**Kick-off memo: radar orbiter for Venus**

A planetary research agency has ordered one uncrewed orbiter from us, to map Venus by radar and sound the ground below. We build one, to order, so there is no series to carry tooling. The agency buys the instruments and standard units. For what we make and assemble, the aim is 5 million euros.

**Launch**
- Interface: the launcher's 1,194 mm clamp band.
- Room under the fairing: 4.8 m across, and 4.0 m high from the separation plane.
- Loads: 15 g in any direction, and random vibration of 0.04 g²/Hz.
- Dry mass 1,300 kg, plus at least 1,050 kg of propellant.

**Instruments**
- Imaging radar at 3.2 GHz: an aperture of at least 5.4 x 0.55 m.
- Sounder at 9 MHz: a half-wave aerial, its length within a tenth.
- Three spectrometers. All five instruments must face the planet at the same time.
- Earth link in X and Ka band: an aperture of at least 2.3 m.

**Spacecraft**
- 28 V supply, 2,350 W peak draw, at Venus's distance from the Sun.
- Units stay between -20 and 60 °C while giving off 0.9 kW averaged over an orbit. Anything outside the insulation sees 100 °C either way.
- A 1 kN main engine burns for 40 minutes without a break to enter orbit. Everything deployed by then must stand its thrust.
- Attitude control stores 28 N·m·s about each body axis without propellant, with any one actuator dead. No rotor may exceed 6,000 rpm, because of the instruments.

Nobody can repair it after launch. On the ground we must be able to reach every electronic unit without cutting a propellant pipe.

Please come back with a layout, the load cases, and a plain list of what must be tested first. Processes and suppliers are open.

# The design

## What sizes the craft

Two load cases rule. At launch, 15 g acts on the folded, fuelled craft. In orbit, 1 kN acts on the open booms. The booms never carry their own weight: a rig holds them on the ground, so no hinge is sized for gravity.

The radar antenna, sounder aerial and solar wings are wider than the fairing, so they must fold.

| Question | Taken | Turned down |
|---|---|---|
| Tanks | Two of 550 l, stacked in a central tube on the clamp-band line | Four of 275 l are 807 mm across each. Two abreast leave 158 mm to the front and back walls; units are up to 220 mm deep there |
| Radar antenna | Flat array of copper strips, three panels, one feed 2.6 m above | A curved reflector 5.4 m long with that focus is 2.7²/(4 x 2.6) = 0.70 m deep and can't fold flat |
| Sounder aerial | Four tubes per arm, hinges 1,790 mm apart | Two per arm would overhang the 2,080 mm body by 750 mm each side at launch |
| Opening | Springs, latches, dampers | Motors on every fold line, for a single movement |
| Momentum | Four tilted wheels | Three square ones lose an axis with one failure |
| Skins | Aluminium on foam | Carbon saves about 30 kg a wing, but needs moulds and curing for one craft |

The last row follows the cost aim, and it costs mass.

## Getting 15 g into a 1,194 mm ring

The central tube has a radius of 593 mm, and is 6 mm thick below and 3 mm above. I estimate 1,485 kg dry, or 2,685 kg with full tanks. With the centre of mass 1.4 m above the lower weld (an estimate), 15 g sideways gives 2,685 x 147 x 1.4 = 553 kN·m. Divided by π x 0.590² x 0.006, that is 84 MPa. As-welded 6061 yields at roughly 110 MPa. A lower tube of 5 mm would save about 9 kg, but put about 101 MPa into the weld.

Four shear webs tie the tube to the walls. Decks, walls and webs are 25 mm sandwiches. The launch ring is a seamless forging, turned all over. One rolled and welded from 6061 would cost less, but its lip under the band would yield, as the 15 g line below says.

## Making everything look one way

The planet side is the top. The spectrometers look through the top deck, the sounder aerial lies above it, and the radar array faces up from the front's foot. Its strips have gaps of 0.5 to 40 mm, which set the phase, so a flat face sends out a flat wave. The feed shadows about 4.5% of the aperture.

The dish takes the back wall, the wings the sides.

## Hinges that must work once

Twenty-two hinges carry wings and array. Each has a bronze bush, a stainless pin, a spring and a leaf latch. Pin, spring and latch carry a dry film, since bare metal may seize in vacuum.

- **Spring:** wire 3, mean diameter 26, 16 coils. It gives 190,000 x 3⁴/(10.8 x 26 x 16) = 3.4 N·m a turn, so 0.86 N·m at the latch with 90° of preload. Friction there is estimated at 0.35 N·m.
- **Sounder hinges:** the same sum gives 0.12 N·m, against an estimated 0.05.
- **Wing root latches:** a 75 kg wing, its centre 4.4 m out, at 1,000/1,485 = 0.673 m/s², gives 222 N·m. With the wing turned so that this pulls on the latches, two leaves 47 mm from the axis take 2.4 kN each, and 4.7 kN at a sudden ignition. I estimate that a leaf gives way at 6.1 kN.

Between panels, one hinge locates and the other floats, because the Sun warms the panels unequally. Rope loops make a wing's panels open together. Hold-downs with hot-knife release carry the folded packs at launch.

## Turning the wings

Six panels of 500 W give 3,000 W. A stepper of 0.4 N·m drives each wing through a 200:1 strain wave gear: at half efficiency, 40 N·m. Bringing the wing to 0.6°/s in 0.1 s takes only 75 x 1.32²/12 x 0.0105/0.1 = 1.1 N·m, plus friction. The gear is there for its step of 1.5/200 = 0.0075°, which hardly shakes the wing; a direct motor would step 1.5°. The motor's detent holds it, without a brake.

A pair of 60 x 85 mm angular contact bearings carries the shaft. Thrust tilts it with about 230 N·m, and 460 at ignition, against an estimated 800.

## Storing momentum under 6,000 rpm

The flywheel's rim weighs 5.2 kg between radii of 106 and 128 mm: 0.0715 kg·m², or 45 N·m·s at 6,000 rpm. The wheels lean 30°. With one dead, the worst body axis keeps 2 x 45 x 0.354 = 32 N·m·s. The 0.2 N·m motor spins a wheel up in 225 s. Two 7004 bearings, back to back, carry the rotor.

## Keeping heat where it belongs

Most warm units stand on heat pipes in the walls. Ten fields of mirror tiles, 0.8 x 0.42 m, make 3.4 m² and shed an estimated 1.1 kW at 50 °C.

The engine sits in an open bay. A titanium shield, a foil blanket and a titanium cone hang on ceramic spacers. The shield may reach 670 °C in the long burn; this is an estimate to test.

## How one set gets made

Tooling stays small: spinning blocks, the blankets' pads, and extrusion dies for the odd sections.

| Pieces | Material | Process, and what it asks |
|---|---|---|
| Skins, cores | 6061, 5052; foam | Laser-cut flat, bonded with inserts |
| Tube | 6061 | Rolled, welded; constant sections |
| Launch ring | 2219-T851 | Forged without a seam, turned |
| Posts, rails, cleats | 6061 | Sawn from extruded sections, tapped in jigs |
| Hinge halves, yoke fittings | 7075 | Milled; hinge bores reamed in one go |
| Drive housings | 7075 | Turned; seats concentric |
| Flywheel, rotor shafts, pins | Stainless 303 | Turned |
| Springs, latches | Stainless 301 | Wound; laser-cut |
| Dish, subreflector | 5052 | Spun; round, open shapes |
| Engine cone, shield | Titanium grade 2 | Spun |
| Aerial root posts | Phenolic laminate | Milled |

Bought: tanks, engine, thrusters, standard electronics, cells, heat pipes, motors, gears, bearings, dampers and release units.

## Wires and pipes through moving joints

The main harness and the propellant pipes ring the tube, through lined holes in the webs. Wing power runs through the hollow drive to a slip ring: 1,500 W at 100 V is 15 A, against 20 A allowed. Cables cross each hinge along its axis, so they only twist. Copper braid bridges the aerial's hinges.

## Building it, and getting back in

1. Weld ring and tube; lower the first deck over them; fit the engine from below.
2. Drop in each tank on its ring; add webs, posts, wheels and top deck.
3. Fit the back wall and the side thruster panels, which stay. Weld all pipes while three sides stand open.
4. Equip the other three walls on the bench and close them. They carry no propellant pipe, so they come off again.
5. Add blankets, dish and feed; hang the array from the rig; fit the aerial; hang the wings.

The back wall's units are reached from inside, with the other walls off. A drive's slip-ring unit draws off after four screws, once the wing cable's plug has been taken off its end.

## Check against the brief

- **Clamp band 1,194 mm:** met; the ring's radius there is 597 mm.
- **Fairing 4.8 x 4.0 m:** met; 4.27 m across the dish's rim, 3.52 m high.
- **15 g:** to be tested. The weld is at 84 MPa with full tanks. The lip under the clamp band, which fixes its shape, is estimated at just under 275 MPa for a craft of 2,525 kg, so full tanks bring it to at most 275 x 2,685/2,525 = 292. 6061-T6 yields at 275; the ring's weldable 2219-T851 yields at about 350, and weighs about 1 kg more. Prove that lip first.
- **0.04 g²/Hz:** to be tested, folded.
- **Dry mass 1,300 kg:** missed, at an estimated 1,485 kg. Carbon wings would recover about 60 kg, and some 125 kg would still be too much. So before release the agency must accept about 1,485 kg dry, or we must work out carbon wings and where the rest can be lightened; the model has neither. If the mass stays, the same manoeuvres take 1,050 x 1,485/1,300 = 1,200 kg of propellant, and the burn 40 x 1,485/1,300 = 46 minutes; whether the launcher lifts 2,685 kg must be checked.
- **Propellant 1,050 kg:** met; 1,100 l, 95% full, hold about 1,200 kg, all of which the heavier craft would need.
- **Radar aperture 5.4 x 0.55 m:** met; 6.07 x 0.65 m over the panels.
- **Sounder aerial:** met; 16.0 m, within a tenth of the half wave of 16.7 m.
- **Shared view:** met; all five instruments look up, toward the planet.
- **Link aperture 2.3 m:** met, 2.55 m. The dish's accuracy in Ka band is to be measured.
- **Power 2,350 W:** 3,000 W by the cells' rating, through a 28 V unit for 3 kW. That this rating holds on a hot wing at Venus's distance isn't shown, and must be worked out before release.
- **Temperatures inside and outside the insulation, 0.9 kW and the 40-minute burn:** to be tested, the burn for 46 minutes if the extra mass stays.
- **Thrust on open booms:** to be tested; the wing latches have a quarter in hand.
- **Momentum 28 N·m·s:** met, 32 at 6,000 rpm with one wheel dead.
- **Access:** met; the three walls without propellant pipes come off, and open all four bays.
- **Cost:** not costed; our parts and assembly must be priced against the 5 million euros before we start. Aluminium and foam, sawn sections and one hinge family serve it; the forged ring works against it.

Other weak spots: hinge friction needs opening tests in hot and cold vacuum, and each wing drive has a single motor channel. That stays open: it needs a second winding and driver, which the model lacks, or the agency must say whether it takes the risk.

To test first: the lip under the clamp band, the folded craft's vibration, hinge opening, the latches under thrust, and the engine shield.

design.py (build123d, millimetres) builds the pieces and their assembly, and ends with product, the parts list, where each made piece names the folder of its shop programs. Its other words: bodies: what moves as one, the first standing still; joins: how the copies of a body hold; joints: a tree, each at 0 in the pose drawn; stops: copies that meet at the end of a range; couples: gears, screws, belts and cables; springs: their two ends; cables: drawn only; order: each copy with the way it comes from, and how far; show: about six seconds of the product at work; stands: false if it is held, hung or bolted down; limbs: a latch, tab or flap that bends as part of its piece; yearly: how many are made in a year; spec: the ratings, loads, sizes and flows of such a product; drives: what moves each axis; balances: it walks, flies, swims or balances. Part 1 of 5:

FILE: design.py
"""Z = 0 is the separation plane, the wings lie along x, the dish looks along +y."""

import math
import random
from collections import defaultdict, namedtuple
from itertools import combinations

from build123d import *


# ---------------------------------------------------------------- sizes

PITCH = {3: 0.5, 4: 0.7, 5: 0.8, 8: 1.25, 12: 1.0, 20: 1.5}  # M12 and M20 are the fine threads of receptacles
CLEAR = {3: 3.4, 4: 4.5, 5: 5.5, 8: 9}
BRAKE_R = 6  # inside radius of the bends in sheet of 4
BOND, BED_BOND, WEB_BOND = 0.05, 0.15, 0.4  # glue lines: round seats, beds of drawn tube and cleats, and the webs' channels
PLAY, PRESS = 0.03, 0.04  # come off the diameter of a pilot or pin, and go onto that of a pressed one
SEAT_PLAY = 0.03  # a bearing's aluminium seat is this much wider than its outer ring, so that it doesn't grip when cold
RING_SEAT_R = (32 + SEAT_PLAY) / 2  # for the outer ring of a 6804
TIGHT, SLIDING = 0.005, -0.005  # on a journal's radius: k5 to m5 under a pressed inner ring, g5 under one that a nut moves

# Bus
BUS_X, BUS_Y = 1040, 990  # half sizes over the walls
BUS_BOTTOM, BUS_TOP = 160, 2980
PANEL = 25  # every sandwich
BUS_SKIN, LIGHT_SKIN = 0.6, 0.3
INNER_X, INNER_Y = BUS_X - PANEL, BUS_Y - PANEL
FLOOR, CEILING = BUS_BOTTOM + PANEL, BUS_TOP - PANEL
MIDDLE = (FLOOR + CEILING) / 2
SEAM = 0.5  # between panels
INSERT_D, RING_INSERT_D, INSERT_SINK, RING_INSERT_SINK = 13, 20, 6, 9
INSERT_COLLAR, SUNK_BORE, RING_SINK_D = 3, (6, 10), 15
SKIN_PLAY, NECK_LEAD = 0.5, 0.2  # the second skin drops over all necks at once, and the potting fills the gap round each
ANGLE, ANGLE_WALL, ANGLE_GAUGE = 40, 8, 24  # posts and rails
POST_SCREWS = (-1280, -1030, -740, -200, 200, 500, 880, 1030, 1290)
RAIL_SCREWS = (-800, -270, 270, 800)
CLEAT_H, CLEAT_BASE, CLEAT_WALL, CLEAT_END, WEB_SHORT = 40, 8, 2, 15, 12  # a cleat caps a web's edge, which ends short of the wall and of its screws
CLEATS = {"Long cleat": (*range(420, 741, 80), 810, 890, *range(960, 1201, 60), 1270, 1310, 1350, *range(1420, 1861, 40), 1892, 1916, 1940),  # heights of their screws, between the heat pipes:
          "Short cleat": (2250, 2275, 2300, 2330, 2400, 2500, 2600, 2720, 2760)}  # so close that none is pulled with over 1.3 kN
CHANNEL_H, CHANNEL_WALL = 25, 3
TUBE_R, TUBE_WALL, LOWER_WALL = 593, 3, 6
TUBE_FOOT, TUBE_SEAM = 215, 1150  # launch ring and tube are one weldment, whose seams are dressed flush. With full tanks, 15 g sideways puts 84 MPa into the lower seam
RING_BOLT_R, RING_BOLTS, RING_FLANGE = 562, 12, 15
CLAMP_R, CLAMP_FLANGE_R, CLAMP_LIP, CLAMP_RAMP = 597, 607.5, 5.4, 15  # the launcher's 1194 clamp band, whose shoes bear on the ramp
CLAMP_ROOT = round(CLAMP_LIP + (CLAMP_FLANGE_R - CLAMP_R) * math.tan(math.radians(CLAMP_RAMP)), 2)
LAUNCH_STOCK = 1.5  # left on the forged ring's separation face, lip and ramp at roughing, and turned off last
LAUNCH_BORE_R, LAUNCH_WALL, LAUNCH_TAPER = 583, 6, (30, 110)  # the wall is thick where the lip bends it
LEDGE_Z, LEDGE_R, DECK_BOLT_R, DECK_BOLTS, DECK_PORT_R = BUS_BOTTOM - 12, (556, 628), 618, 24, TUBE_R + 3  # the ring's ledge carries the deck outside and the engine inside
TUBE_RING_R, TUBE_RING_H, TUBE_RING_WALL = TUBE_R - TUBE_WALL - BOND, 40, 12
RING_GAP, RING_SCREW_Z = 6, 27  # a tube ring is open by 6 degrees: it goes in drawn together, springs out against the wall, and is bonded and screwed there
LAUNCH_RING = [(LAUNCH_BORE_R, 0), (CLAMP_FLANGE_R, 0), (CLAMP_FLANGE_R, CLAMP_LIP), (CLAMP_R, CLAMP_ROOT), (CLAMP_R, LAUNCH_TAPER[0]),
               *[point for r, ledge, way in ((TUBE_R, LEDGE_R[1], 1), (TUBE_R - LAUNCH_WALL, LEDGE_R[0], -1))
                 for point in [(r, LAUNCH_TAPER[1]), (r, LEDGE_Z), (ledge, LEDGE_Z), (ledge, BUS_BOTTOM), (r, BUS_BOTTOM), (r, TUBE_FOOT)][::way]], (LAUNCH_BORE_R, LAUNCH_TAPER[0])]
TUBE_RING = [(540, 0), (TUBE_RING_R, 0), (TUBE_RING_R, TUBE_RING_H), (TUBE_RING_R - TUBE_RING_WALL, TUBE_RING_H), (TUBE_RING_R - TUBE_RING_WALL, RING_FLANGE), (540, RING_FLANGE)]
HAND_HOLES, HAND_HOLE_D = ((225, 620), (315, 1800)), 220  # bearing, height: the pipes of engine and tanks are welded through these
DOUBLER_T, DOUBLER_H, DOUBLER_SPAN = 5, 400, 40  # bonded round each hand hole, over so many degrees
WEB_ROOT = TUBE_R + CHANNEL_WALL + BOND
HARNESS_R, HARNESS_Z, HARNESS_PORT = 715, 1055, 150  # the harness rings the tube, through the webs
PIPE_Z, PIPE_PORT, LEAD_PORT = 560, 90, 24
LINERS, LINER_WALL = {LEAD_PORT: "Lead liner", PIPE_PORT: "Pipe liner", HARNESS_PORT: "Harness liner"}, 3  # they keep the skins' edges off cables and pipes
GROMMET_D, GROMMET_BORE, GROMMET_LIP = 25, 18, 1.2
INSERT_BAR, BAR_SCREW = (300, 40), 120  # bonded into a core under dish, feed, cradle and vessels
HOLD_RING, HATCH_RING = (180, 130, 77), (290, 250, 135)  # bonded into a core: outside, bore, radius of its four screws
HATCHES, HATCH_T = ((-640, 1790), (640, 1790)), 1  # in each wing wall, under the blanket: the last cables are plugged through them

# Heat. Each box that makes heat stands on a belt of two heat pipes, and corner pipes join the belts from wall to wall. The left and back walls give it off
# through 3.4 m2 of mirror tiles, about 1.1 kW at 50 degrees. Radar, sounder and radio work in turn, and the heat of a whole orbit averages 0.9 kW
LOW_BELT, MID_BELT, TOP_BELT, PIPE_OFF = 850, 1310, 2290, 72
FRONT_BELTS, BACK_BELTS, SIDE_BELTS = (MID_BELT, TOP_BELT), (LOW_BELT, MID_BELT), (LOW_BELT, MID_BELT, TOP_BELT)
HEAT_PIPE_W, HEAT_PIPE_L = 30, 1700
CORNER_PIPE = (310, 12, 2 * PIPE_OFF + HEAT_PIPE_W)  # leg, thickness, height; its legs bend with the walls, and don't carry them
CORNER_PIPE_SCREWS = [(u, v) for u in (150, 270) for v in (-40, 40)]  # from the corner and from the belt
RADIATOR, RADIATOR_OFF = (800, 420, 0.3), 455  # a field of tiles; its middle, from the corner
CORNER_TAPE = (22, 0.2)  # closes the seam between two blankets, and laps so far onto each

# Propulsion but for the thrusters
TANK_R, TANK_LEVELS, TANK_FLANGE, TANK_PORT = 510, (1230, 2370), 8, 25
TANK_HOLE = 10  # ISO 273 coarse for M8, since tank and ring are drilled in two shops
TANK_OUTLETS, TANK_INLETS, ENGINE_LINES = ((135, 665), (135, 1805)), ((45, 1795), (45, 2870)), (135, 600)  # ports in the tube: bearing, height
TUBE_PORTS = (*TANK_OUTLETS, *TANK_INLETS, ENGINE_LINES)
# The engine radiates from a bay that is open to space. A shield lines the bay, a blanket of foils lies behind it, and only then comes the cone that carries the engine.
# Cone and shield hang from the launch ring on ceramic spacers, so no glue is near them
ENGINE_Z, ENGINE_BOLT_R, ENGINE_NECK = 520, 78, 124
CONE_WALL, CONE_BEND, CONE_BOLT_R, CONE_BOLTS = 1.5, 5, 565, 12
SHIELD_T, SHIELD_GAP, SHIELD_DROP, SHIELD_SKIRT = 0.6, 8, 30, 115  # the shield's top lies so far under the cone's, and its bore passes the engine's flange
CONE_Z = LEDGE_Z - SHIELD_GAP - CONE_WALL  # under its brim
SHIELD_Z = CONE_Z - SHIELD_GAP - SHIELD_T
ENGINE_CONE = [(ENGINE_NECK / 2, 0), (96, 0), (545, ENGINE_Z - CONE_Z), (580, ENGINE_Z - CONE_Z)]
ENGINE_SHIELD = [(90, 0), (104, 0), *[(r, ENGINE_Z - SHIELD_DROP - SHIELD_Z + skirt) for r, skirt in ((527, 0), (578, 0), (578, SHIELD_SKIRT))]]
VESSEL_R, VESSEL_L, VESSEL_BOSS, VESSEL_OFF = 165, 700, 40, 185
VESSELS = ((-510, 2330), (510, 2330))  # they lie across, so that the launcher's thrust meets their brackets edge on
VESSEL_BRACKET_T, VESSEL_BRACKET_W, VESSEL_FOOT, VESSEL_SCREW = 10, 280, (40, 14), 25
VESSEL_NUT = (58, 9)  # M40 x 1.5: one on each boss clamps the vessel to its bracket
THRUSTER_PITCH, THRUSTER_SCREW, THRUSTER_L, THRUSTER_FLANGE, VALVE_L, VALVE_PORT = 150, 58, 158, 5, 60, 40
THRUSTER_BRACKET = (110, 300, 25)
NOZZLE_PORT = 96
SIDE_THRUSTERS = (-890, 2785)
THRUSTER_PANEL, THRUSTER_SEAM = (-BUS_Y, -760, 2540, BUS_TOP), 2  # this corner of a wing wall stays on the frame with its welded pipes
BACK_THRUSTERS = ((-800, 430), (800, 430))
DECK_THRUSTERS = [(u * 815, v * 860) for u in (1, -1) for v in (1, -1)]
SCREEN_L, SCREEN_TOP_L, SCREEN_W, SCREEN_H, SCREEN_BEND = 320, 230, 130, 110, 2  # a dark trough round each pair under the deck keeps its glow off the blankets

# Hinges of wings and reflectarray: the axis is y, the fork lies toward -x, the panels below
Spring = namedtuple("Spring", "wire radius coils pitch leg preload")
HINGE_SPRING = Spring(3, 13, 16, 3.2, 30, 90)
HINGE_H = 22  # axis over the panel's face
TALL_H = 2 * HINGE_H + PANEL / 2  # lets the left array panel fold over the right one
HINGE_GAP = 12  # axis to the panel's edge
FOOT_TOP, FOOT_L, TOE_BACK, TOE_W = HINGE_SPRING.radius + HINGE_SPRING.wire / 2, 62, 3, 24
KNUCKLE_R, KNUCKLE_FLAT, LUG_Y, FORK_Y = 14, 13, (28, 36), (36.2, 45)
HINGE_FLOAT = 2  # more end play each way in one of the two hinges between panels, which the Sun warms unequally
HINGE_SCREW = (45, 16)
PIN_D, BUSH_D, BUSH_PLAY = 8, 20, 0.05
DRY_FILM_UM = 15  # on the pins, springs and latches of all hinges, which slide in vacuum
HINGE_CLIP, DIPOLE_CLIP = (7, 14, 0.9), (5, 11, 0.7)  # DIN 6799: groove, outside, thickness
BARB_L, BARB_W, BARB_H, STOP_UP = 5, 14, 3, 9
LATCH_T, LATCH_ROOT, LATCH_TIP, LATCH_PLAY, LATCH_LIFT = 0.8, -38, 26, 0.5, 5
LATCH_W, LATCH_NECK_W, LATCH_NECK, LATCH_WINDOW = 50, 16, (-32, -22), 7
PIN_HEAD = (12, 6)  # the pilot of a pulley
PULLEY_R, PULLEY_W, PULLEY_LEAD, PULLEY_SCREWS = 22, 8, 0.5, ((-10.5, 0), (10.5, 0))
PULLEY_DOWEL, PULLEY_DOWEL_AT = (5, 16), (11, 10)  # behind and under the axis: dowel and pilot take the rope's torque, up to 35 N m, and the screws only hold the pulley on
ROPE_D, PULLEY_CHEEK, NIPPLE_D = 2, 1.5, 4  # the groove takes two passes of the rope side by side, and a cross hole its swaged nipple
STACK_BUSH_D, STACK_BORE, STACK_FLANGE_D = 60, 46, 70
CONE_R, CONE_H, RIM_GAP = 28, 4, 0.5  # cup and cone meet on their flanks of 45 degrees, and the rims stay clear
HOLD_H, HOLD_HUB, HOLD_FLANGE, TIE_SCREW = 110, (52, 60), 6, 32

# Wings
WING_Z, STOW_TURN = 2090, 180
ROOT_X, YOKE_L, PANEL_PITCH, PANEL_W = BUS_X + HOLD_H, 2020, 2100, 1320  # in aluminium a wing weighs 75 kg, in carbon it would weigh 45
AXIS_OFF = PANEL / 2 + HINGE_H  # hinge axes above and below the wing's middle plane
PANEL_HINGE_Y, ROOT_HINGE_Y, ROOT_W = PANEL_W / 2 - FORK_Y[1], 80, 250
STACK_POINTS = ((420, 120), (1520, 555))  # along the yoke, and across it
WEDGE_L, WEDGE_W = 510, 600
YOKE_TUBE, YOKE_TUBE_R = (25, 20, 2), 2.5
YOKE_SIDE = ((430, 245), (1940, 600))
YOKE_BRACE = ((440, 190), (1925, -535))
SADDLE = 80
CORNER_BLOCK, CORNER_HEAD, CORNER_RIB = (150, 2 * FORK_Y[1]), 44, 4  # leads a hinge's moment into both skins of a panel
ROOT_PLUG, ROOT_PLUG_AT = (70, 24, 18), 200  # under a yoke tube, so far from its root
CELL_T, STRING_CONNECTOR = 0.6, (90, 50, 14)  # the cells are drawn as one layer, without the strings' wires to the connector behind

# Wing drive: z runs outward from the wall's inner face
DRIVE_R, DRIVE_FLANGE_R, DRIVE_FLANGE_T, DRIVE_BOLT_R = 55, 85, 8, 75
DRIVE_NOSE, SHAFT_END, CAP_T = 50, 59, 5
MAIN_BORE, MAIN_OD, MAIN_W = 60, 85, 13  # angular contact bearing 7912
MAIN_Z, NUT_H = 23, 10
CAP_SCREW_R, SHAFT_SCREW_R, SHAFT_HOLLOW_R = 49, 26, 20
CUP_Z, CUP_BOSS, CUP_SCREW_R, CUP_PILOT_R = -5, 6, 15, 10  # strain wave gear, size 25
SPLINE_Z, SPLINE_W, SPLINE_R, SPLINE_SCREW_R, WAVE_BORE = -52, 10, 42.5, 37.5, 19
PLATE_Z, PLATE_FACE, PLATE_SINK = -66, -63, 4.5
STEPPER_Z, STEPPER_L, STEPPER_R, STEPPER_BORE_R, ROTOR_SEAT_R = -98, 28, 43, 26, 12
REAR_BEARING_Z, MOTOR_END, MOTOR_PILOT_R = -113.3, -120, 40
CAN_FLANGE, CAN_END, TIE_HOLE = 8, -234, 4.8
POT_Z, POT_L, POT_R = -136, 14, 36
SLIP_Z, SLIP_L, SLIP_R = -190, 50, 35
CONDUIT_R, CONDUIT_BORE_R, CONDUIT_START, CONDUIT_END = 7, 5.5, SLIP_Z + SLIP_L / 2, 20
CONDUIT_PLAY, DRIVE_PIN, DRIVE_PIN_Z, DRIVE_SLOT = 0.3, (4, 16), 8, 4.05  # the conduit floats in the output shaft, whose pin turns it by an open slot
ROTOR_BORE, LEAD_Z, LEAD_D, POT_LEAD_D = 15.2, STEPPER_Z - 4, 5, 3.5
DRIVE_NOTCH = (340, 260)
ROOT_FLANGE = (56, 56, 8)

# Reflectarray and feed
ARRAY_Z, ARRAY_W, ARRAY_CENTRE_L, ARRAY_SIDE_L = 350, 650, 2080, 1970
LEFT_FOLD, RIGHT_FOLD = 25, 56
ARRAY_ROOT_Y = -(BUS_Y + HOLD_H + 3 * HINGE_H + 2 * PANEL + HINGE_H)
ARRAY_Y = ARRAY_ROOT_Y - HINGE_GAP - ARRAY_W / 2
ARRAY_LINE_X = ARRAY_CENTRE_L / 2 + HINGE_GAP
ARRAY_HINGE_Y, ARRAY_STACK_X = 250, 500
ARRAY_FLANGE, ARRAY_BOLTS = (ROOT_W, 80, 10), [(u, v) for u in (-100, 100) for v in (24, 56)]
ARRAY_FLANGE_RISE = (ARRAY_FLANGE[1] - PANEL) / 2
PATCH_SPACER_T = 6  # foam holds the patches this far off the skin, which is their ground plane
FOIL_T, FILM_T, FOIL_LAND = 0.05, 0.25, 5  # the patches are copper foil under a cover film. The feed's field runs along x, so each column of them is cut as one strip
PATCH_PITCH, PATCH_GAPS, WAVELENGTH, SPACER_PERMITTIVITY = 43, (0.5, 40), 93.7, 1.15  # the least and the greatest gap; 3.2 GHz
CUTTER_X, CUTTER, EYE_D = 800, (60, 40, 16), 16  # a cord ties each folded side panel to the centre one until its own knife cuts it
CUTTER_PORT = (-220, ARRAY_Z + HINGE_H)
FEED_Z, FEED_L, FEED_W, FEED_H, FEED_LID = 2985, 830, 300, 36, 2
FEED_GUIDE, FEED_WALL = (64, 30), 8  # one slotted guide for 3.2 GHz, whose fan is as wide as the array
FEED_END, FEED_SLOTS = 36, (158, 70, 10)  # where the guide begins; first slot, half a guide wavelength, count
FEED_RIB, FEED_FLOOR, FEED_POCKETS = 4, 2.5, 3
FEED_BOLTS, FEED_LID_SCREWS = range(-125, 126, 50), range(50, FEED_L, 150)
FEED_BRACKET_T, FEED_STEM, FEED_HEAD = 20, (290, 2790, 3040), (380, 3040, 3220)  # width, from, to
FEED_WINDOW, FEED_WINDOW_X = (124, 110), 90
FEED_BARS = ((0, 2810), (0, 2910))
FEED_PORT, FEED_PROBE = (-50, 2860), 70

# Dipole, and its hinges in the frame of the others
DIPOLE_Y, DIPOLE_Z, DIPOLE_SHIFT = 800, 3230, 35
DIPOLE_ROOT, DIPOLE_PITCH, DIPOLE_D, DIPOLE_WALL = 840, 1790, 40, 1
DIPOLE_SPRING = Spring(1.6, 8, 13, 1.8, 28, 75)
COLLAR_L, COLLAR_W, COLLAR_END, COLLAR_DROP, COLLAR_BOTTOM = 50, 50, 10, 32, 58
COLLAR_TOP = DIPOLE_SPRING.radius + DIPOLE_SPRING.wire / 2
COLLAR_KNUCKLE_R, COLLAR_LUG_Y, COLLAR_FORK_Y, COLLAR_PAD = 8.5, (13, 18.9), (19.1, 25), 14
COLLAR_PIN_D, COLLAR_BUSH_D, COLLAR_LATCH_T, COLLAR_LATCH_TIP = 7, 12, 0.5, 25
COLLAR_LATCH_W, COLLAR_TAIL_W, COLLAR_NECK_W, COLLAR_NECK = 20, 10, 6, (-25, -12)
COLLAR_SCREWS, COLLAR_CATCH = (-42, -33), 6
CRADLE_Z, CRADLE_H, CRADLE_W, CRADLE_L, CRADLE_TOP_L, CRADLE_T = 3090, 320, 375, 1660, 1900, 3
CRADLE_BARS, CRADLE_FOOT_D = (-700, 0, 700), 40  # a tie bolt through each foot draws it down on a bar in the deck
CRADLE_FEET = [(u, s * BAR_SCREW) for u in CRADLE_BARS for s in (-1, 1)]
CRADLE_BEND, CRADLE_PORT_X = 4, 450
SOLE_X, SOLE_W, SOLE_T = (635, 825), 290, 8  # a plate on each end of the floor joins the dipole's posts to the feet
TIE_DOWN_X, TIE_DOWN, TIE_DOWN_FLANGE = 690, (36, 56, 305), 8  # each folded arm lies in two forks, whose four cords free its tubes one by one, from the tip inward
DIPOLE_SPACER = (32, 20)  # width, length: under the cords, each folded tube seats on the one below by two of these
INSULATOR_T, INSULATOR_FOOT, INSULATOR_SCREW = 30, (70, 12), (26, 15)
INSULATOR_X = DIPOLE_ROOT - COLLAR_L - INSULATOR_T / 2

# Dish: z runs along its beam from the hub's front face
DISH_Z, DISH_RIM_Y, DISH_R, DISH_FOCUS, DISH_HUB_R, DISH_T = 2100, 1680, 1275, 900, 100, 1.5
DISH_BANDS, DISH_BOLT_BAND = 25, 13  # the paraboloid is spun in straight bands
DISH = [(r, (r * r - DISH_HUB_R**2) / (4 * DISH_FOCUS)) for r in (DISH_HUB_R + k * (DISH_R - DISH_HUB_R) / DISH_BANDS for k in range(DISH_BANDS + 1))]
DISH_HUB_Y = DISH_RIM_Y - DISH[-1][1]
DISH_LIP, DISH_BEND = 30, 8  # the lip stiffens the rim
PAN_T, PAN_Z, PAN_R, PAN_BORE_R = 2, -150, 604, 480  # a pan on its back makes a closed ring of the dish
DISH_BOLT = (Vector(*DISH[DISH_BOLT_BAND]) + Vector(*DISH[DISH_BOLT_BAND + 1])) / 2
DISH_SLOPE = math.degrees(math.atan(DISH_BOLT.X / (2 * DISH_FOCUS)))
DISH_LEGS, DISH_PORT = (90, 210, 330), (-90, DISH_Z)
STRUT_D, STRUT_WALL, STRUT_SPREAD = 20, 0.8, (30, 4)  # six tubes truss the subreflector; a pair's feet and heads stand so many degrees off its leg
PLUG_D, PLUG_L, PLUG_PROUD = 18, 40, 12  # a mitred plug is bonded into each end, while a jig holds the subreflector in focus
BIPOD_T, BIPOD_R, BIPOD_FOOT, BIPOD_SCREW = 30, 580, (280, 14), 35
DISH_PAD, DISH_ACCESS = (BIPOD_T, 110, 8), 16  # it clamps the pan to a bipod; holes in the dish let the driver through
SUB_Z, SUB_T, SUB_R, SUB_BOLT_R = 758.5, 1.5, 265, 248  # the vertex of its face; the beam fills it to a radius of 216
HORN_L, HORN_THROAT, HORN_MOUTH, HORN_BOLT_R, HORN_FLANGE, HORN_WAIST = 120, 26, 84, 45, 10, (36, 90)
HORN_PHASE_Z = HORN_L - 120  # its phase centre at Ka band lies so far behind the mouth; X band loses 0.1 dB by that
DIPLEXER_R, DIPLEXER_L, DIPLEXER_PORT = 32, 110, 18  # behind the hub, it shuts the throat and launches both bands; its two ports lie on its end
DISH_MANDREL = [(HORN_THROAT / 2 + 2, 0), *DISH, (DISH_R, DISH[-1][1] + DISH_LIP)]

# Reaction wheel: z runs up from its base
WHEELS, WHEEL_TILT, WHEEL_LIFT = (720, 520), 30, 130
WHEEL_R, WHEEL_FLOOR, WHEEL_LEDGE, WHEEL_RIM, WHEEL_SPIGOT_R, WHEEL_ROOM_R = 148, 12, 28, 41, 133.7, 126
WHEEL_BOLT_R, WHEEL_COVER_SCREW_R, WHEEL_SEAL_Z, SEAL_R = 134, 143, 35, 133.25
POST_PILOT_R, POST_FLANGE_R, POST_SCREW_R, POST_FLANGE = 35, 47, 41.5, 10
WHEEL_BEARINGS, WHEEL_BEARING, SPACER_BORE = (38, 62), (20, 42, 12), 20.2  # two 7004 back to back; the upper one lies at the rotor's centre of mass
WHEEL_MOTOR_Z, WHEEL_MOTOR_L, WHEEL_MOTOR_R = 19, 18, 32
WHEEL_NUT, WHEEL_NUT_Z, WHEEL_SHAFT_END = 18, WHEEL_MOTOR_Z - 1, 10
HUB_Z, FLYWHEEL_Z, FLYWHEEL_WEB, FLYWHEEL_H, FLYWHEEL_R, FLYWHEEL_RIM = 76, 82, 5, 40, 128, 22
HUB_SCREW_R, HUB_PILOT_R, SPOKE_W, SPOKE_SPAN = 16, 8, 18, (34, 98)
COVER_T, COVER_BEND, COVER_TOP, COVER_R = 2, 3, 108, 134.15  # its bore squeezes the O-ring by a fifth
WHEEL_COVER = [(0, 0), (36, 0), (COVER_R, 14), (COVER_R, COVER_TOP - WHEEL_LEDGE), (WHEEL_R + 1, COVER_TOP - WHEEL_LEDGE)]
WHEEL_PLUG_Z, WHEEL_BOARD_Y, WHEEL_LEAD_Z = 18.5, 82, 16.5
STAND_T, STAND_W, STAND_HALF, STAND_FOOT, STAND_SCREW, STAND_ACCESS = 4, 220, 130, 40, (156, 75), 94

# Driver boards and the wing driver's box
BOARD, BOARD_T, BOARD_SCREW, SPACER_H = (100, 60), 1.6, (45, 25), 5
BRIDGE_PITCH, BRIDGE_Y, THERMAL_PAD = 15, -8, (56, 26, SPACER_H)  # the pad leads the three bridges' heat into the base
BOX, BOX_WALL, BOX_FLOOR, BOX_LID, BOX_LID_SCREW = (144, 104, 36), 10, 6, 2, (67, 47)
BOX_PLUG, RECEPTACLE_H, MOTOR_PLUG = (22, 23), 28, 24  # the last: a wheel's motor plug, from the middle of its board
DRIVER_BOX = (-330, 2010)

# Equipment: name, (width, height, depth), places on its panel
Unit = namedtuple("Unit", "name size at")
UNIT_FOOT, UNIT_EAR, PLUG_H = 6, 20, 14
FOOT_ROWS = {"Radar electronics": 6, "Power unit": 6, "Battery": 4, "Infrared spectrometer": 4, "Interface unit": 3, "Mass memory": 3}  # no foot carries over 5.3 kg; the others have two rows
# They are spread so that the centre of mass lies on the engine's line
WING_WALL_UNITS = (Unit("Battery", (420, 300, 220), (380, LOW_BELT)), Unit("Radar electronics", (480, 400, 240), (-330, MID_BELT)), Unit("Computer", (300, 260, 220), (330, TOP_BELT)),
                   Unit("Gyro unit", (200, 200, 120), (-400, LOW_BELT + PIPE_OFF)), Unit("Tube amplifier", (380, 190, 110), (400, MID_BELT + PIPE_OFF)),
                   Unit("Transponder", (240, 180, 150), (-300, TOP_BELT + PIPE_OFF)))
PRIME = 1  # the left wall's units work, right behind the radiators; those of the right wall are the spares
ARRAY_WALL_UNITS = (Unit("Power unit", (480, 380, 200), (-400, MID_BELT)), Unit("Interface unit", (360, 260, 220), (420, MID_BELT)), Unit("Sounder electronics", (300, 240, 200), (420, TOP_BELT)))
DISH_WALL_UNITS = (Unit("Pressure regulator", (300, 220, 130), (450, MID_BELT + PIPE_OFF)), Unit("Valve unit", (340, 300, 130), (-420, LOW_BELT)),
                   Unit("Oscillator", (160, 140, 120), (-450, MID_BELT + PIPE_OFF)), Unit("Mass memory", (320, 260, 220), (420, LOW_BELT)))
SPECTROMETERS = (Unit("Infrared spectrometer", (380, 240, 330), (-450, -760)), Unit("Emissivity mapper", (300, 220, 380), (480, -740)), Unit("Ultraviolet spectrometer", (200, 240, 260), (790, 330)))
BAFFLE_D = 70
FILL_VALVES, SAFING_PLUG = ((-560, 320), (560, 320), (-560, 530)), (560, 530)  # fuel, oxidiser and helium: each stands free outside the dish wall, with room for a gloved hand and a spanner
TRACKERS, TRACKER, TRACKER_HOOD = ((-250, 420), (250, 420)), (140, 140, 110), (120, 130)
TRACKER_CANT, TRACKER_DROOP = 35, 25  # they look 63 degrees apart, and away from the dish's beam and from Venus
TRACKER_STAND, TRACKER_STAND_SCREW = (80, 180, 110), (106, 60)  # half its span, width, height in the middle
LOW_GAIN, LOW_GAIN_SCREW = ((-800, -200), (850, 150)), 36  # on the top deck and under the lower one
SUN_SENSORS = ((-850, -620), (-860, 150))  # likewise: each sees half the sky
UMBILICALS, UMBILICAL_Z, STUB_PORT = ((-150, 680), (-680, -150)), 10, 20  # the launcher's plugs and separation switches, beside the launch ring
MATCHING_BOX, MATCHING_X = (120, 70, 50), 300

# Blankets: twenty metallised films drawn as one cloth
BLANKET_T, BLANKET_HEM, BLANKET_CELL, BLANKET_BILLOW, CREASE_W = 1, 25, 210, (5, 34), 50
FRONT_CREASES = [[(270, 2280), (120, 1940), (-40, 1700), (-310, 1400)], [(-100, 1340), (-190, 1040), (-340, 650), (-450, 400)], [(450, 2200), (310, 1990)],
                 [(-930, 2250), (-600, 2250), (-290, 2250), (130, 2255)], [(420, 2290), (680, 2290), (930, 2300)], [(50, 1430), (500, 1410), (930, 1390)],
                 [(-930, 1020), (-610, 1280)], [(-930, 2640), (-640, 2480), (-420, 2360)], [(-340, 2750), (-350, 2420)], [(380, 2420), (600, 2800), (880, 2900)],
                 [(-930, 780), (-650, 790)], [(-70, 800), (250, 760), (880, 640)], [(450, 1270), (500, 860)]]
SIDE_CREASES = [[(-60, 1500), (400, 1500), (880, 1500)], [(-370, 1080), (-240, 700), (-110, 330)], [(-60, 1350), (-50, 950), (-45, 540)],
                [(230, 2840), (370, 2500), (510, 2140)], [(-870, 1350), (-480, 1440)], [(780, 2820), (660, 2480)], [(420, 900), (600, 1300)]]


# ---------------------------------------------------------------- features that many pieces share

BASE = (Align.CENTER, Align.CENTER, Align.MIN)
HANG = (Align.CENTER, Align.CENTER, Align.MAX)
HERE, FLIP, ABOUT = Location(), Rot(180, 0, 0), Rot(0, 0, 180)


def ring(radius, count, start=0.0):
    """Points evenly spaced on a circle."""
    return [(radius * math.cos(a), radius * math.sin(a)) for a in (math.radians(start + 360 * k / count) for k in range(count))]


def four(u, v):
    return [(a * u, b * v) for a in (-1, 1) for b in (-1, 1)]


def spots(places, pattern):
    return [(u + a, v + b) for u, v in places for a, b in pattern]


def upright(points, edge=0.0):
    """An outline in the XZ plane, with its outside corners broken by edge."""
    turn = [(b[0] - a[0]) * (c[1] - b[1]) - (b[1] - a[1]) * (c[0] - b[0]) for a, b, c in zip(points[-1:] + points, points, points[1:] + points[:1])]
    sense = sum(a[0] * b[1] - b[0] * a[1] for a, b in zip(points, points[1:] + points[:1]))
    outline = []
    for before, corner, after, bend in zip(points[-1:] + points, points, points[1:] + points[:1], turn):
        legs = [Vector(*before) - Vector(*corner), Vector(*after) - Vector(*corner)]
        square = abs(legs[0].normalized().dot(legs[1].normalized())) < 0.01
        if edge and square and bend * sense > 0 and corner[0] > 0 and min(leg.length for leg in legs) > 2.2 * edge:
            outline += [tuple(Vector(*corner) + leg.normalized() * edge)[:2] for leg in legs]
        else:
            outline.append(corner)
    with BuildSketch(Plane.XZ) as section:
        Polygon(*(outline if sense > 0 else outline[::-1]), align=None)
    return section.sketch


def turned(points, edge=0.5):
    """A plain round piece from its half section."""
    with BuildPart() as piece:
        revolve(upright(points, edge), Axis.Z)
    return piece.part


def sleeve(inner, outer, z0, z1, edge=0.3):
    return turned([(inner, z0), (outer, z0), (outer, z1), (inner, z1)], edge)


def tapped(d, depth, drilled=None):
    """A blind thread at each location, with its core hole."""
    CounterBoreHole((d - PITCH[d]) / 2, d / 2, depth, drilled or depth + 3 * PITCH[d])


def beside(points, by):
    """The line that runs by mm to the right of a line through these points."""
    line = [Vector(*p) for p in points]
    sides = [Vector((b - a).Y, -(b - a).X).normalized() for a, b in zip(line, line[1:])]
    return [tuple(p + (a + b) * (by / (1 + a.dot(b))))[:2] for p, a, b in zip(line, sides[:1] + sides, sides + sides[-1:])]


def bent_section(middle, t, radius):
    """Sheet of thickness t along a middle line in the XZ plane, with that inside radius at each bend of over 10 degrees."""
    right, left = beside(middle, t / 2), beside(middle, -t / 2)
    with BuildSketch(Plane.XZ) as section:
        Polygon(*right, *left[::-1], align=None)
        for k in range(1, len(middle) - 1):
            a, b, c = (Vector(*p) for p in middle[k - 1 : k + 2])
            inner, outer = (left, right) if (b - a).cross(c - b).Z > 0 else (right, left)
            for side, r in ((inner, radius), (outer, radius + t)) if (b - a).get_angle(c - b) > 10 else ():
                fillet(section.vertices().sort_by_distance(side[k])[0], r)
    return section.sketch


def spun(mandrel, t, radius):
    """A shell that lies outside this mandrel line."""
    with BuildPart() as shell:
        revolve(bent_section(beside(mandrel, t / 2), t, radius), Axis.Z)
    return shell.part


def portal(half, lift, tilt):
    """The middle line of a stand of bent sheet: two feet, two legs, and a top that slopes down toward +x."""
    rise = lift - STAND_T / 2 / math.cos(math.radians(tilt))
    return [(-half - STAND_FOOT, STAND_T / 2), (-half, STAND_T / 2), *[(x, rise - x * math.tan(math.radians(tilt))) for x in (-half, half)], (half, STAND_T / 2), (half + STAND_FOOT, STAND_T / 2)]


def feet(size, name=None):
    rows, half = FOOT_ROWS.get(name, 2), size[1] / 2 - UNIT_EAR
    return [(s * (size[0] + UNIT_EAR) / 2, round(half * (2 * k / (rows - 1) - 1))) for s in (-1, 1) for k in range(rows)]


def unit_feet(units):
    return [spot for unit in units for spot in spots([unit.at], feet(unit.size, unit.name))]


# ---------------------------------------------------------------- sandwich panels

THRUSTER_BORES = [(0, s * THRUSTER_PITCH / 2) for s in (-1, 1)]
THRUSTER_SCREWS = spots(THRUSTER_BORES, [(0, -THRUSTER_SCREW), (0, THRUSTER_SCREW)])
HOLD_SCREWS, HATCH_SCREWS, TIE_SCREWS = ring(HOLD_RING[2], 4, 45), ring(HATCH_RING[2], 4, 45), [(0, -TIE_SCREW), (0, TIE_SCREW)]
RINGS_IN_CORE = {"Hold-down ring": HOLD_RING, "Hatch ring": HATCH_RING}
WING_HOLDS = [(s * across, WING_Z - AXIS_OFF - along) for along, across in STACK_POINTS for s in (-1, 1)]
ARRAY_HOLDS = [(s * ARRAY_STACK_X, ARRAY_Z + HINGE_H + HINGE_GAP + ARRAY_W / 2) for s in (-1, 1)]
ARRAY_MOUNT = (0, ARRAY_Z - PANEL / 2)
LOW_GAIN_SCREWS = [(-LOW_GAIN_SCREW, 0), (LOW_GAIN_SCREW, 0)]
BAR_SCREWS = [(-BAR_SCREW, 0), (BAR_SCREW, 0)]
VESSEL_BARS = [Pos(u + s * (VESSEL_L / 2 + VESSEL_SCREW), v) * Rot(0, 0, 90) for u, v in VESSELS for s in (-1, 1)]
BIPOD_BARS = [Pos(0, DISH_Z) * Rot(0, 0, a) * Pos(BIPOD_R, 0) * Rot(0, 0, 90) for a in DISH_LEGS]
TRACKER_STANDS = [Pos(u, v) * Rot(0, 0, -TRACKER_DROOP if u > 0 else 180 + TRACKER_DROOP) for u, v in TRACKERS]
WHEEL_STANDS = [Pos(u * WHEELS[0], v * WHEELS[1], FLOOR) * Rot(0, 0, math.degrees(math.atan2(v, u))) for u, v in four(1, 1)]
CRADLE_BAR_PLACES = [Pos(u, DIPOLE_Y) * Rot(0, 0, 90) for u in CRADLE_BARS]
RING_HOLES, DECK_HOLES, CONE_HOLES = ring(RING_BOLT_R, RING_BOLTS, 15), ring(DECK_BOLT_R, DECK_BOLTS, 7.5), ring(CONE_BOLT_R, CONE_BOLTS)
ROOT_STATIONS, ARRAY_STATIONS = (-ROOT_HINGE_Y, 0, ROOT_HINGE_Y), (-ARRAY_HINGE_Y, 0, ARRAY_HINGE_Y)  # hinge, damper, hinge


def across(points):
    return [(v, u) for u, v in points]


def on_panel(places, pattern):
    """A pattern of points, at each of these turned places."""
    return [tuple(round(v, 3) for v in (place * Pos(*p)).position)[:2] for place in places for p in pattern]


def wall_screws(half, first_belts, second_belts):
    """Where a wall is screwed to posts, rails and cleats, and to the corner pipes at its two ends."""
    return ([(s * (half - ANGLE_GAUGE), MIDDLE + v) for s in (-1, 1) for v in POST_SCREWS] + [(u, v) for u in RAIL_SCREWS for v in (FLOOR + ANGLE_GAUGE, CEILING - ANGLE_GAUGE)]
            + [(0, v) for levels in CLEATS.values() for v in levels]
            + [(s * (half - u), belt + v) for s, belts in ((-1, first_belts), (1, second_belts)) for belt in belts for u, v in CORNER_PIPE_SCREWS])


def radiators(half, belts):
    return [(s * (half - RADIATOR_OFF), v) for s in (-1, 1) for v in belts]


def hinge_screws(x, side, ys):
    """The screws of the leaves that lie on that side of a hinge line at x."""
    return [(x + side * HINGE_SCREW[0], y + s * HINGE_SCREW[1]) for y in ys for s in (-1, 1)]


def ports(places, d):
    return [(u, v, d) for u, v in places]


def web(wall, cuts=()):
    corners = [(wall, v, 2 * (ANGLE + CHANNEL_H) + 6, 2 * ANGLE + 6) for v in (FLOOR, CEILING)]  # room to slide into the channel, past the rails
    return Sandwich((WEB_ROOT, wall - WEB_SHORT, FLOOR, CEILING), BUS_SKIN, lined=[(HARNESS_R, HARNESS_Z, HARNESS_PORT), (HARNESS_R, PIPE_Z, PIPE_PORT)], cuts=[*corners, *cuts])


# extent: u from, to, v from, to. Inserts: tapped, sunk (for a wall screw), plain, eyes (for a cord), ring (for an M8 bolt), bushes (of the folded stack).
# ports, and those that are lined: u, v, diameter. cuts: u, v, width, height. Bonded into the core: belts (heat pipes), bars and blocks (turned places), hoops (name, places)
Sandwich = namedtuple("Sandwich", "extent skin tapped sunk plain eyes ring bushes ports lined cuts belts bars blocks hoops", defaults=[()] * 13)
DECK = (-INNER_X + SEAM, INNER_X - SEAM, -INNER_Y + SEAM, INNER_Y - SEAM)
END_WALL = (-INNER_X + SEAM, INNER_X - SEAM, BUS_BOTTOM, BUS_TOP)
SIDE_SCREWS = wall_screws(INNER_Y, FRONT_BELTS, BACK_BELTS)
THRUSTER_PANEL_SCREWS = [(u, v) for u, v in SIDE_SCREWS if u < THRUSTER_PANEL[1] and v > THRUSTER_PANEL[2]]
THRUSTER_NOTCH = (-BUS_Y, BUS_TOP, 2 * (THRUSTER_PANEL[1] + BUS_Y + THRUSTER_SEAM), 2 * (BUS_TOP - THRUSTER_PANEL[2] + THRUSTER_SEAM))
BLOCK_SCREWS = hinge_screws(-HINGE_GAP, 1, [0])
LOWER_STUBS, TOP_STUBS, BACK_STUBS = (LOW_GAIN[1], SUN_SENSORS[1], *UMBILICALS), (LOW_GAIN[0], SUN_SENSORS[0]), (*FILL_VALVES, SAFING_PLUG)
PANELS = {
    "Lower deck": Sandwich(DECK, BUS_SKIN, ring=DECK_HOLES, ports=[(0, 0, 2 * DECK_PORT_R), *ports(spots(DECK_THRUSTERS, across(THRUSTER_BORES)), VALVE_PORT), *ports(LOWER_STUBS, STUB_PORT)],
                           tapped=spots(DECK_THRUSTERS, across(THRUSTER_SCREWS)) + spots(LOWER_STUBS, LOW_GAIN_SCREWS) + on_panel(WHEEL_STANDS, four(*STAND_SCREW))),
    "Top deck": Sandwich(DECK, BUS_SKIN, ring=RING_HOLES, bars=CRADLE_BAR_PLACES, tapped=unit_feet(SPECTROMETERS) + spots(TOP_STUBS, LOW_GAIN_SCREWS),
                         ports=[*ports([unit.at for unit in SPECTROMETERS], BAFFLE_D + 4), *ports(TOP_STUBS, STUB_PORT)], lined=[(CRADLE_PORT_X, DIPOLE_Y, LEAD_PORT)]),
    "Wing wall": Sandwich((-BUS_Y, BUS_Y, BUS_BOTTOM, BUS_TOP), BUS_SKIN, sunk=[spot for spot in SIDE_SCREWS if spot not in THRUSTER_PANEL_SCREWS], belts=SIDE_BELTS,
                          ports=[(0, WING_Z, 2 * DRIVE_R + 1)], cuts=[THRUSTER_NOTCH], hoops=[("Hold-down ring", WING_HOLDS), ("Hatch ring", HATCHES)],
                          tapped=unit_feet(WING_WALL_UNITS) + spots([DRIVER_BOX], feet(BOX)) + spots([(0, WING_Z)], ring(DRIVE_BOLT_R, 8, 22.5))),
    "Thruster panel": Sandwich(THRUSTER_PANEL, BUS_SKIN, sunk=THRUSTER_PANEL_SCREWS, ports=ports(spots([SIDE_THRUSTERS], THRUSTER_BORES), VALVE_PORT), tapped=spots([SIDE_THRUSTERS], THRUSTER_SCREWS)),
    "Array wall": Sandwich(END_WALL, BUS_SKIN, sunk=wall_screws(INNER_X, FRONT_BELTS, FRONT_BELTS), belts=FRONT_BELTS, lined=ports([FEED_PORT, CUTTER_PORT], LEAD_PORT),
                           bars=[Pos(*spot) for spot in FEED_BARS], hoops=[("Hold-down ring", ARRAY_HOLDS)], tapped=unit_feet(ARRAY_WALL_UNITS) + spots([ARRAY_MOUNT], ARRAY_BOLTS)),
    "Dish wall": Sandwich(END_WALL, BUS_SKIN, sunk=wall_screws(INNER_X, BACK_BELTS, BACK_BELTS), belts=BACK_BELTS, bars=VESSEL_BARS + BIPOD_BARS,
                          ports=[*ports(BACK_STUBS, STUB_PORT), *ports(spots(BACK_THRUSTERS, THRUSTER_BORES), VALVE_PORT)], lined=ports([DISH_PORT, *TRACKERS], LEAD_PORT),
                          tapped=unit_feet(DISH_WALL_UNITS) + spots(BACK_STUBS, LOW_GAIN_SCREWS) + on_panel(TRACKER_STANDS, four(*TRACKER_STAND_SCREW)) + spots(BACK_THRUSTERS, THRUSTER_SCREWS)),
    "Wide web": web(INNER_X, [(INNER_X, WING_Z, 2 * DRIVE_NOTCH[0], DRIVE_NOTCH[1])]),
    "Narrow web": web(INNER_Y),
    "Solar panel": Sandwich((HINGE_GAP, PANEL_PITCH - HINGE_GAP, -PANEL_W / 2, PANEL_W / 2), LIGHT_SKIN, bushes=[(YOKE_L - along, s * side) for along, side in STACK_POINTS for s in (-1, 1)],
                            blocks=[end * Pos(HINGE_GAP, s * PANEL_HINGE_Y) for end in (HERE, Pos(PANEL_PITCH, 0) * ABOUT) for s in (-1, 1)]),
    "Array centre": Sandwich((-ARRAY_CENTRE_L / 2, ARRAY_CENTRE_L / 2, -ARRAY_W / 2, ARRAY_W / 2), LIGHT_SKIN, bushes=[(-ARRAY_STACK_X, 0), (ARRAY_STACK_X, 0)], eyes=[(-CUTTER_X, 0), (CUTTER_X, 0)],
                             plain=[p for s in (-1, 1) for p in hinge_screws(s * ARRAY_LINE_X, -s, ARRAY_STATIONS)] + across(hinge_screws(ARRAY_W / 2 + HINGE_GAP, -1, ROOT_STATIONS))),
    "Array side": Sandwich((HINGE_GAP, HINGE_GAP + ARRAY_SIDE_L, -ARRAY_W / 2, ARRAY_W / 2), LIGHT_SKIN, bushes=[(ARRAY_LINE_X + s * ARRAY_STACK_X, 0) for s in (-1, 1)],
                           eyes=[(ARRAY_LINE_X + s * CUTTER_X, 0) for s in (-1, 1)], plain=hinge_screws(0, 1, ARRAY_STATIONS)),
}


def heat_pipes(panel):
    return [Pos(0, belt + s * PIPE_OFF) for belt in panel.belts for s in (-1, 1)]


def layer(name, thickness, core=False):
    """A skin or the core of a sandwich."""
    panel = PANELS[name]
    u0, u1, v0, v1 = panel.extent
    room = 2 * (BOND + INSERT_COLLAR if core else SKIN_PLAY)
    holes = [*ports([*panel.tapped, *panel.sunk, *panel.plain, *panel.eyes], INSERT_D + room), *ports(panel.ring, RING_INSERT_D + room), *ports(panel.bushes, STACK_BUSH_D + 2 * (BOND if core else SKIN_PLAY)),
             *[(u, v, d + room) for u, v, d in panel.lined], *panel.ports]
    for hoop, places in panel.hoops:
        outside, bore, screw_r = RINGS_IN_CORE[hoop]
        holes += ports(places, outside + 2 * BED_BOND) if core else ports(places, bore) + ports(spots(places, ring(screw_r, 4, 45)), CLEAR[5])
    if not core:
        holes += ports(on_panel(panel.bars, BAR_SCREWS), CLEAR[8]) + ports(on_panel(panel.blocks, BLOCK_SCREWS), CLEAR[5])
    beds = [(panel.bars, INSERT_BAR[0] + 2 * BED_BOND, INSERT_BAR[1] + 2 * BED_BOND), (panel.blocks, 2 * (CORNER_BLOCK[0] + BED_BOND), CORNER_BLOCK[1] + 2 * BED_BOND)]
    with BuildPart() as sheet:
        with BuildSketch():
            with Locations((u0, v0)):
                Rectangle(u1 - u0, v1 - v0, align=Align.MIN)
            for d in sorted({d for _, _, d in holes}):
                with Locations(*[(u, v) for u, v, size in holes if size == d]):
                    Circle(d / 2, mode=Mode.SUBTRACT)
            for u, v, w, h in panel.cuts:
                with Locations((u, v)):
                    RectangleRounded(w, h, 6, mode=Mode.SUBTRACT)
            for places, w, h in beds:
                if core and places:
                    with Locations(*places):
                        Rectangle(w, h, mode=Mode.SUBTRACT)
            if core and panel.belts:
                with Locations(*heat_pipes(panel)):
                    RectangleRounded(HEAT_PIPE_L + 2, HEAT_PIPE_W + 2 * BOND, 1, mode=Mode.SUBTRACT)
        extrude(amount=thickness)
    return sheet.part


def skin(name):
    return layer(name, PANELS[name].skin)

def core(name):
    return layer(name, PANEL - 2 * PANELS[name].skin, core=True)


def facing_outline(name, inset=0):
    """A panel's upper skin, clear of its hinges and bushes."""
    panel, edge = PANELS[name], 4 + inset
    u0, u1, v0, v1 = panel.extent
    with BuildSketch() as outline:
        with Locations((u0 + edge, v0 + edge)):
            Rectangle(u1 - u0 - 2 * edge, v1 - v0 - 2 * edge, align=Align.MIN)
        with Locations(*panel.plain, *on_panel(panel.blocks, BLOCK_SCREWS)):
            RectangleRounded(76 + 2 * inset, 76 + 2 * inset, 4, mode=Mode.SUBTRACT)
        with Locations(*panel.bushes):
            Circle(STACK_FLANGE_D / 2 + 3 + inset, mode=Mode.SUBTRACT)
        if panel.eyes:
            with Locations(*panel.eyes):
                Circle(EYE_D / 2 + inset, mode=Mode.SUBTRACT)
    return outline.sketch


def facing(name, thickness):
    """Cells, foam or film on a panel."""
    outline = facing_outline(name)
    with BuildPart() as sheet:
        extrude(outline, thickness)
    return sheet.part


def patch_gap(x):
    """The gap between two strips at x from the array's middle. The narrower it is, the more it delays the wave; so all paths from the feed leave in phase, along z."""
    k, height = 2 * math.pi / WAVELENGTH, FEED_Z - FEED_LID - ARRAY_Z - PATCH_SPACER_T
    path = math.hypot(x, height)
    phase = k * (path - height)  # the lead that the strips must give there
    inward = math.sqrt(SPACER_PERMITTIVITY - (x / path) ** 2)
    susceptance = SPACER_PERMITTIVITY / inward / math.tan(k * inward * PATCH_SPACER_T) - path / height * math.tan(phase / 2)
    if susceptance < 0:  # out of their reach: the nearer end of their range serves
        return PATCH_GAPS[math.cos(phase) > -0.98]
    gap = 2 * PATCH_PITCH / math.pi * math.asin(math.exp(-susceptance * WAVELENGTH / (4 * SPACER_PERMITTIVITY * PATCH_PITCH)))
    return round(min(max(gap, PATCH_GAPS[0]), PATCH_GAPS[1]), 1)


def patch_foil(name, shift=0):
    """A land round its edges and openings ties the strips together. shift: from the array's middle to the panel's origin."""
    u0, u1, v0, v1 = PANELS[name].extent
    outline, field, columns = facing_outline(name), facing_outline(name, FOIL_LAND), int((u1 - u0) / PATCH_PITCH) - 1
    with BuildSketch() as gaps:
        for u in ((u0 + u1) / 2 + (k - (columns - 1) / 2) * PATCH_PITCH for k in range(columns)):
            with Locations((u, 0)):
                Rectangle(patch_gap(u + shift), v1 - v0)
        add(field, mode=Mode.INTERSECT)
    with BuildPart() as foil:
        extrude(outline, FOIL_T)
        extrude(gaps.sketch, FOIL_T, mode=Mode.SUBTRACT)
    return foil.part


def make_lower_deck_skin():
    return skin("Lower deck")


def make_lower_deck_core():
    return core("Lower deck")


def make_top_deck_skin():
    return skin("Top deck")


def make_top_deck_core():
    return core("Top deck")


def make_wing_wall_skin():
    return skin("Wing wall")


def make_wing_wall_core():
    return core("Wing wall")


def make_thruster_panel_skin():
    return skin("Thruster panel")


def make_thruster_panel_core():
    return core("Thruster panel")


def make_array_wall_skin():
    return skin("Array wall")


def make_array_wall_core():
    return core("Array wall")


def make_dish_wall_skin():
    return skin("Dish wall")


def make_dish_wall_core():
    return core("Dish wall")


def make_wide_web_skin():
    return skin("Wide web")


def make_wide_web_core():
    return core("Wide web")


def make_narrow_web_skin():
    return skin("Narrow web")


def make_narrow_web_core():
    return core("Narrow web")


def make_solar_panel_skin():
    return skin("Solar panel")


def make_solar_panel_core():
    return core("Solar panel")


def make_array_centre_skin():
    return skin("Array centre")


def make_array_centre_core():
    return core("Array centre")


def make_array_side_skin():
    return skin("Array side")


def make_array_side_core():
    return core("Array side")


def make_centre_patch_spacer():
    return facing("Array centre", PATCH_SPACER_T)


def make_side_patch_spacer():
    return facing("Array side", PATCH_SPACER_T)


def make_centre_patch_foil():
    return patch_foil("Array centre")


def make_side_patch_foil():
    return patch_foil("Array side", ARRAY_LINE_X)


def make_centre_patch_film():
    return facing("Array centre", FILM_T)


def make_side_patch_film():
    return facing("Array side", FILM_T)


def insert(d, bore, face=BUS_SKIN):
    """Its collar lies between the skins, and its necks end flush with them; bore is its inner line from top to bottom."""
    r, collar = d / 2, d / 2 + INSERT_COLLAR
    neck = [(r - NECK_LEAD, 0), (r, NECK_LEAD), (r, face), (collar, face)]
    return turned([*neck, *[(x, PANEL - z) for x, z in neck[::-1]], *bore], 0)


def make_tapped_insert():
    return insert(INSERT_D, [(2.5, PANEL), (2.5, 0)])


def make_plain_insert():
    return insert(INSERT_D, [(CLEAR[5] / 2, PANEL), (CLEAR[5] / 2, 0)], LIGHT_SKIN)


def make_sunk_insert():
    bore, sink = (d / 2 for d in SUNK_BORE)
    return insert(INSERT_D, [(sink, PANEL), (sink, PANEL - INSERT_SINK), (bore, PANEL - INSERT_SINK), (bore, 0)])


def make_ring_insert():
    return insert(RING_INSERT_D, [(RING_SINK_D / 2, PANEL), (RING_SINK_D / 2, PANEL - RING_INSERT_SINK), (CLEAR[8] / 2, PANEL - RING_INSERT_SINK), (CLEAR[8] / 2, 0)])


def liner(d):
    bore = d / 2 - LINER_WALL
    return insert(d, [(bore + 1, PANEL), (bore, PANEL - 1), (bore, 1), (bore + 1, 0)])


def make_lead_liner():
    return liner(LEAD_PORT)


def make_pipe_liner():
    return liner(PIPE_PORT)


def make_harness_liner():
    return liner(HARNESS_PORT)


def cone(top):
    """The shoulder and cone on which the next bush seats."""
    return [(STACK_BUSH_D / 2, top), (CONE_R, top), (CONE_R - CONE_H, top + CONE_H)]


def make_stack_bush():
    """Cup below, cone above: folded panels seat on one another through these."""
    r, bore, top = STACK_BUSH_D / 2, STACK_BORE / 2, PANEL + HINGE_H
    return turned([(bore, CONE_R - bore - HINGE_H), (CONE_R - RIM_GAP, RIM_GAP - HINGE_H), (r, RIM_GAP - HINGE_H), (r, PANEL), (STACK_FLANGE_D / 2, PANEL),
                   (STACK_FLANGE_D / 2, PANEL + 3), (r, PANEL + 3), *cone(top), (bore, top + CONE_H)], 0)


def core_ring(outside, bore, screw_r):
    """Closes the core's edge round an opening, and spreads its screws' load into both skins."""
    with BuildPart() as hoop:
        with BuildSketch():
            Circle(outside / 2)
            Circle(bore / 2, mode=Mode.SUBTRACT)
        extrude(amount=PANEL - 2 * BUS_SKIN)
        with PolarLocations(screw_r, 4, 45):
            Hole(2.5)
    return hoop.part


def make_hold_down_ring():
    return core_ring(*HOLD_RING)


def make_hatch_ring():
    return core_ring(*HATCH_RING)


def make_hatch_cover():
    with BuildPart() as cover:
        with BuildSketch():
            Circle(HATCH_RING[0] / 2)
            with Locations(*HATCH_SCREWS):
                Circle(CLEAR[5] / 2, mode=Mode.SUBTRACT)
        extrude(amount=HATCH_T)
    return cover.part


def make_insert_bar():
    length, w = INSERT_BAR
    with BuildPart() as bar:
        with BuildSketch():
            Rectangle(length, w)
            with GridLocations(BAR_SCREW - 14, 0, 2, 1):
                RectangleRounded(BAR_SCREW - 20, w - 12, 7, mode=Mode.SUBTRACT)
        extrude(amount=PANEL - 2 * BUS_SKIN)
        with Locations(*BAR_SCREWS):
            Hole(4)
    return bar.part


def make_corner_block():
    """Solid under the hinge's foot, and a lattice behind it."""
    length, w = CORNER_BLOCK
    cell = ((length - CORNER_HEAD) / 2, (w - CORNER_RIB) / 2)
    with BuildPart() as block:
        with BuildSketch():
            Rectangle(length, w, align=(Align.MIN, Align.CENTER))
            with Locations(((length + CORNER_HEAD - CORNER_RIB) / 2, 0)), GridLocations(*cell, 2, 2):
                RectangleRounded(cell[0] - CORNER_RIB, cell[1] - CORNER_RIB, 7, mode=Mode.SUBTRACT)
        extrude(amount=PANEL - 2 * LIGHT_SKIN)
        with Locations(*BLOCK_SCREWS):
            Hole(CLEAR[5] / 2)
    return block.part


# ---------------------------------------------------------------- frame of the bus


def make_launch_ring():
    with BuildPart() as hoop:
        revolve(upright(LAUNCH_RING), Axis.Z)
        for d, holes in ((8, DECK_HOLES), (5, CONE_HOLES)):
            with Locations(*[(x, y, BUS_BOTTOM) for x, y in holes]):
                Hole(d / 2, BUS_BOTTOM - LEDGE_Z)
    return hoop.part


def ring_screws(radius, z):
    """Where the screws through the tube's wall stand, looking outward."""
    return [Rot(0, 0, 360 * (k + 0.5) / RING_BOLTS) * Pos(radius, 0, z) * Rot(0, 90, 0) for k in range(RING_BOLTS)]


def make_tube_ring():
    section = upright(TUBE_RING).rotate(Axis.Z, RING_GAP / 2)
    with BuildPart() as hoop:
        revolve(section, Axis.Z, 360 - RING_GAP)
        with Locations(*[(x, y, RING_FLANGE) for x, y in RING_HOLES]):
            Hole(4, RING_FLANGE)
        with Locations(*ring_screws(TUBE_RING_R, RING_SCREW_Z)):
            Hole(4, TUBE_RING_WALL + 1)
    return hoop.part


RING_LEVELS = [level - RING_SCREW_Z for level in (*TANK_LEVELS, CEILING)]  # of the rows of screws


def tube_port(bearing, z):
    return Rot(0, 0, bearing) * Pos(TUBE_R, 0, z) * Rot(0, 90, 0)


def hand_hole():
    """About +x. It is cut before the sheet is rolled, so its sides point at the tube's axis."""
    with BuildPart() as hole:
        for x in (TUBE_R - 30, TUBE_R + 30):
            with BuildSketch(Plane.YZ.offset(x)):
                Ellipse(x * math.tan(HAND_HOLE_D / 2 / TUBE_R), HAND_HOLE_D / 2)
        loft()
    return hole.part


def tube_course(wall, z0, z1):
    """The length of tube that stands between these heights."""
    opening, screws = hand_hole(), [place for level in RING_LEVELS if z0 < level < z1 for place in ring_screws(TUBE_R, level - z0)]
    with BuildPart() as tube:
        with BuildSketch():
            Circle(TUBE_R)
            Circle(TUBE_R - wall, mode=Mode.SUBTRACT)
        extrude(amount=z1 - z0)
        with Locations(*[tube_port(a, z - z0) for a, z in TUBE_PORTS if z0 < z < z1]):
            Hole(GROMMET_D / 2, 10)
        with Locations(*[Rot(0, 0, a) * Pos(0, 0, z - z0) for a, z in HAND_HOLES if z0 < z < z1]):
            add(opening, mode=Mode.SUBTRACT)
        if screws:
            with Locations(*screws):
                Hole(CLEAR[8] / 2, 10)
    return tube.part


def make_lower_tube():
    return tube_course(LOWER_WALL, TUBE_FOOT, TUBE_SEAM)


def make_central_tube():
    return tube_course(TUBE_WALL, TUBE_SEAM, CEILING)


def make_hand_hole_doubler():
    inner, opening = TUBE_R + BED_BOND, hand_hole()
    section = upright([(inner + t, s * DOUBLER_H / 2) for t, s in ((0, -1), (DOUBLER_T, -1), (DOUBLER_T, 1), (0, 1))]).rotate(Axis.Z, -DOUBLER_SPAN / 2)
    with BuildPart() as doubler:
        revolve(section, Axis.Z, DOUBLER_SPAN)
        add(opening, mode=Mode.SUBTRACT)
    return doubler.part
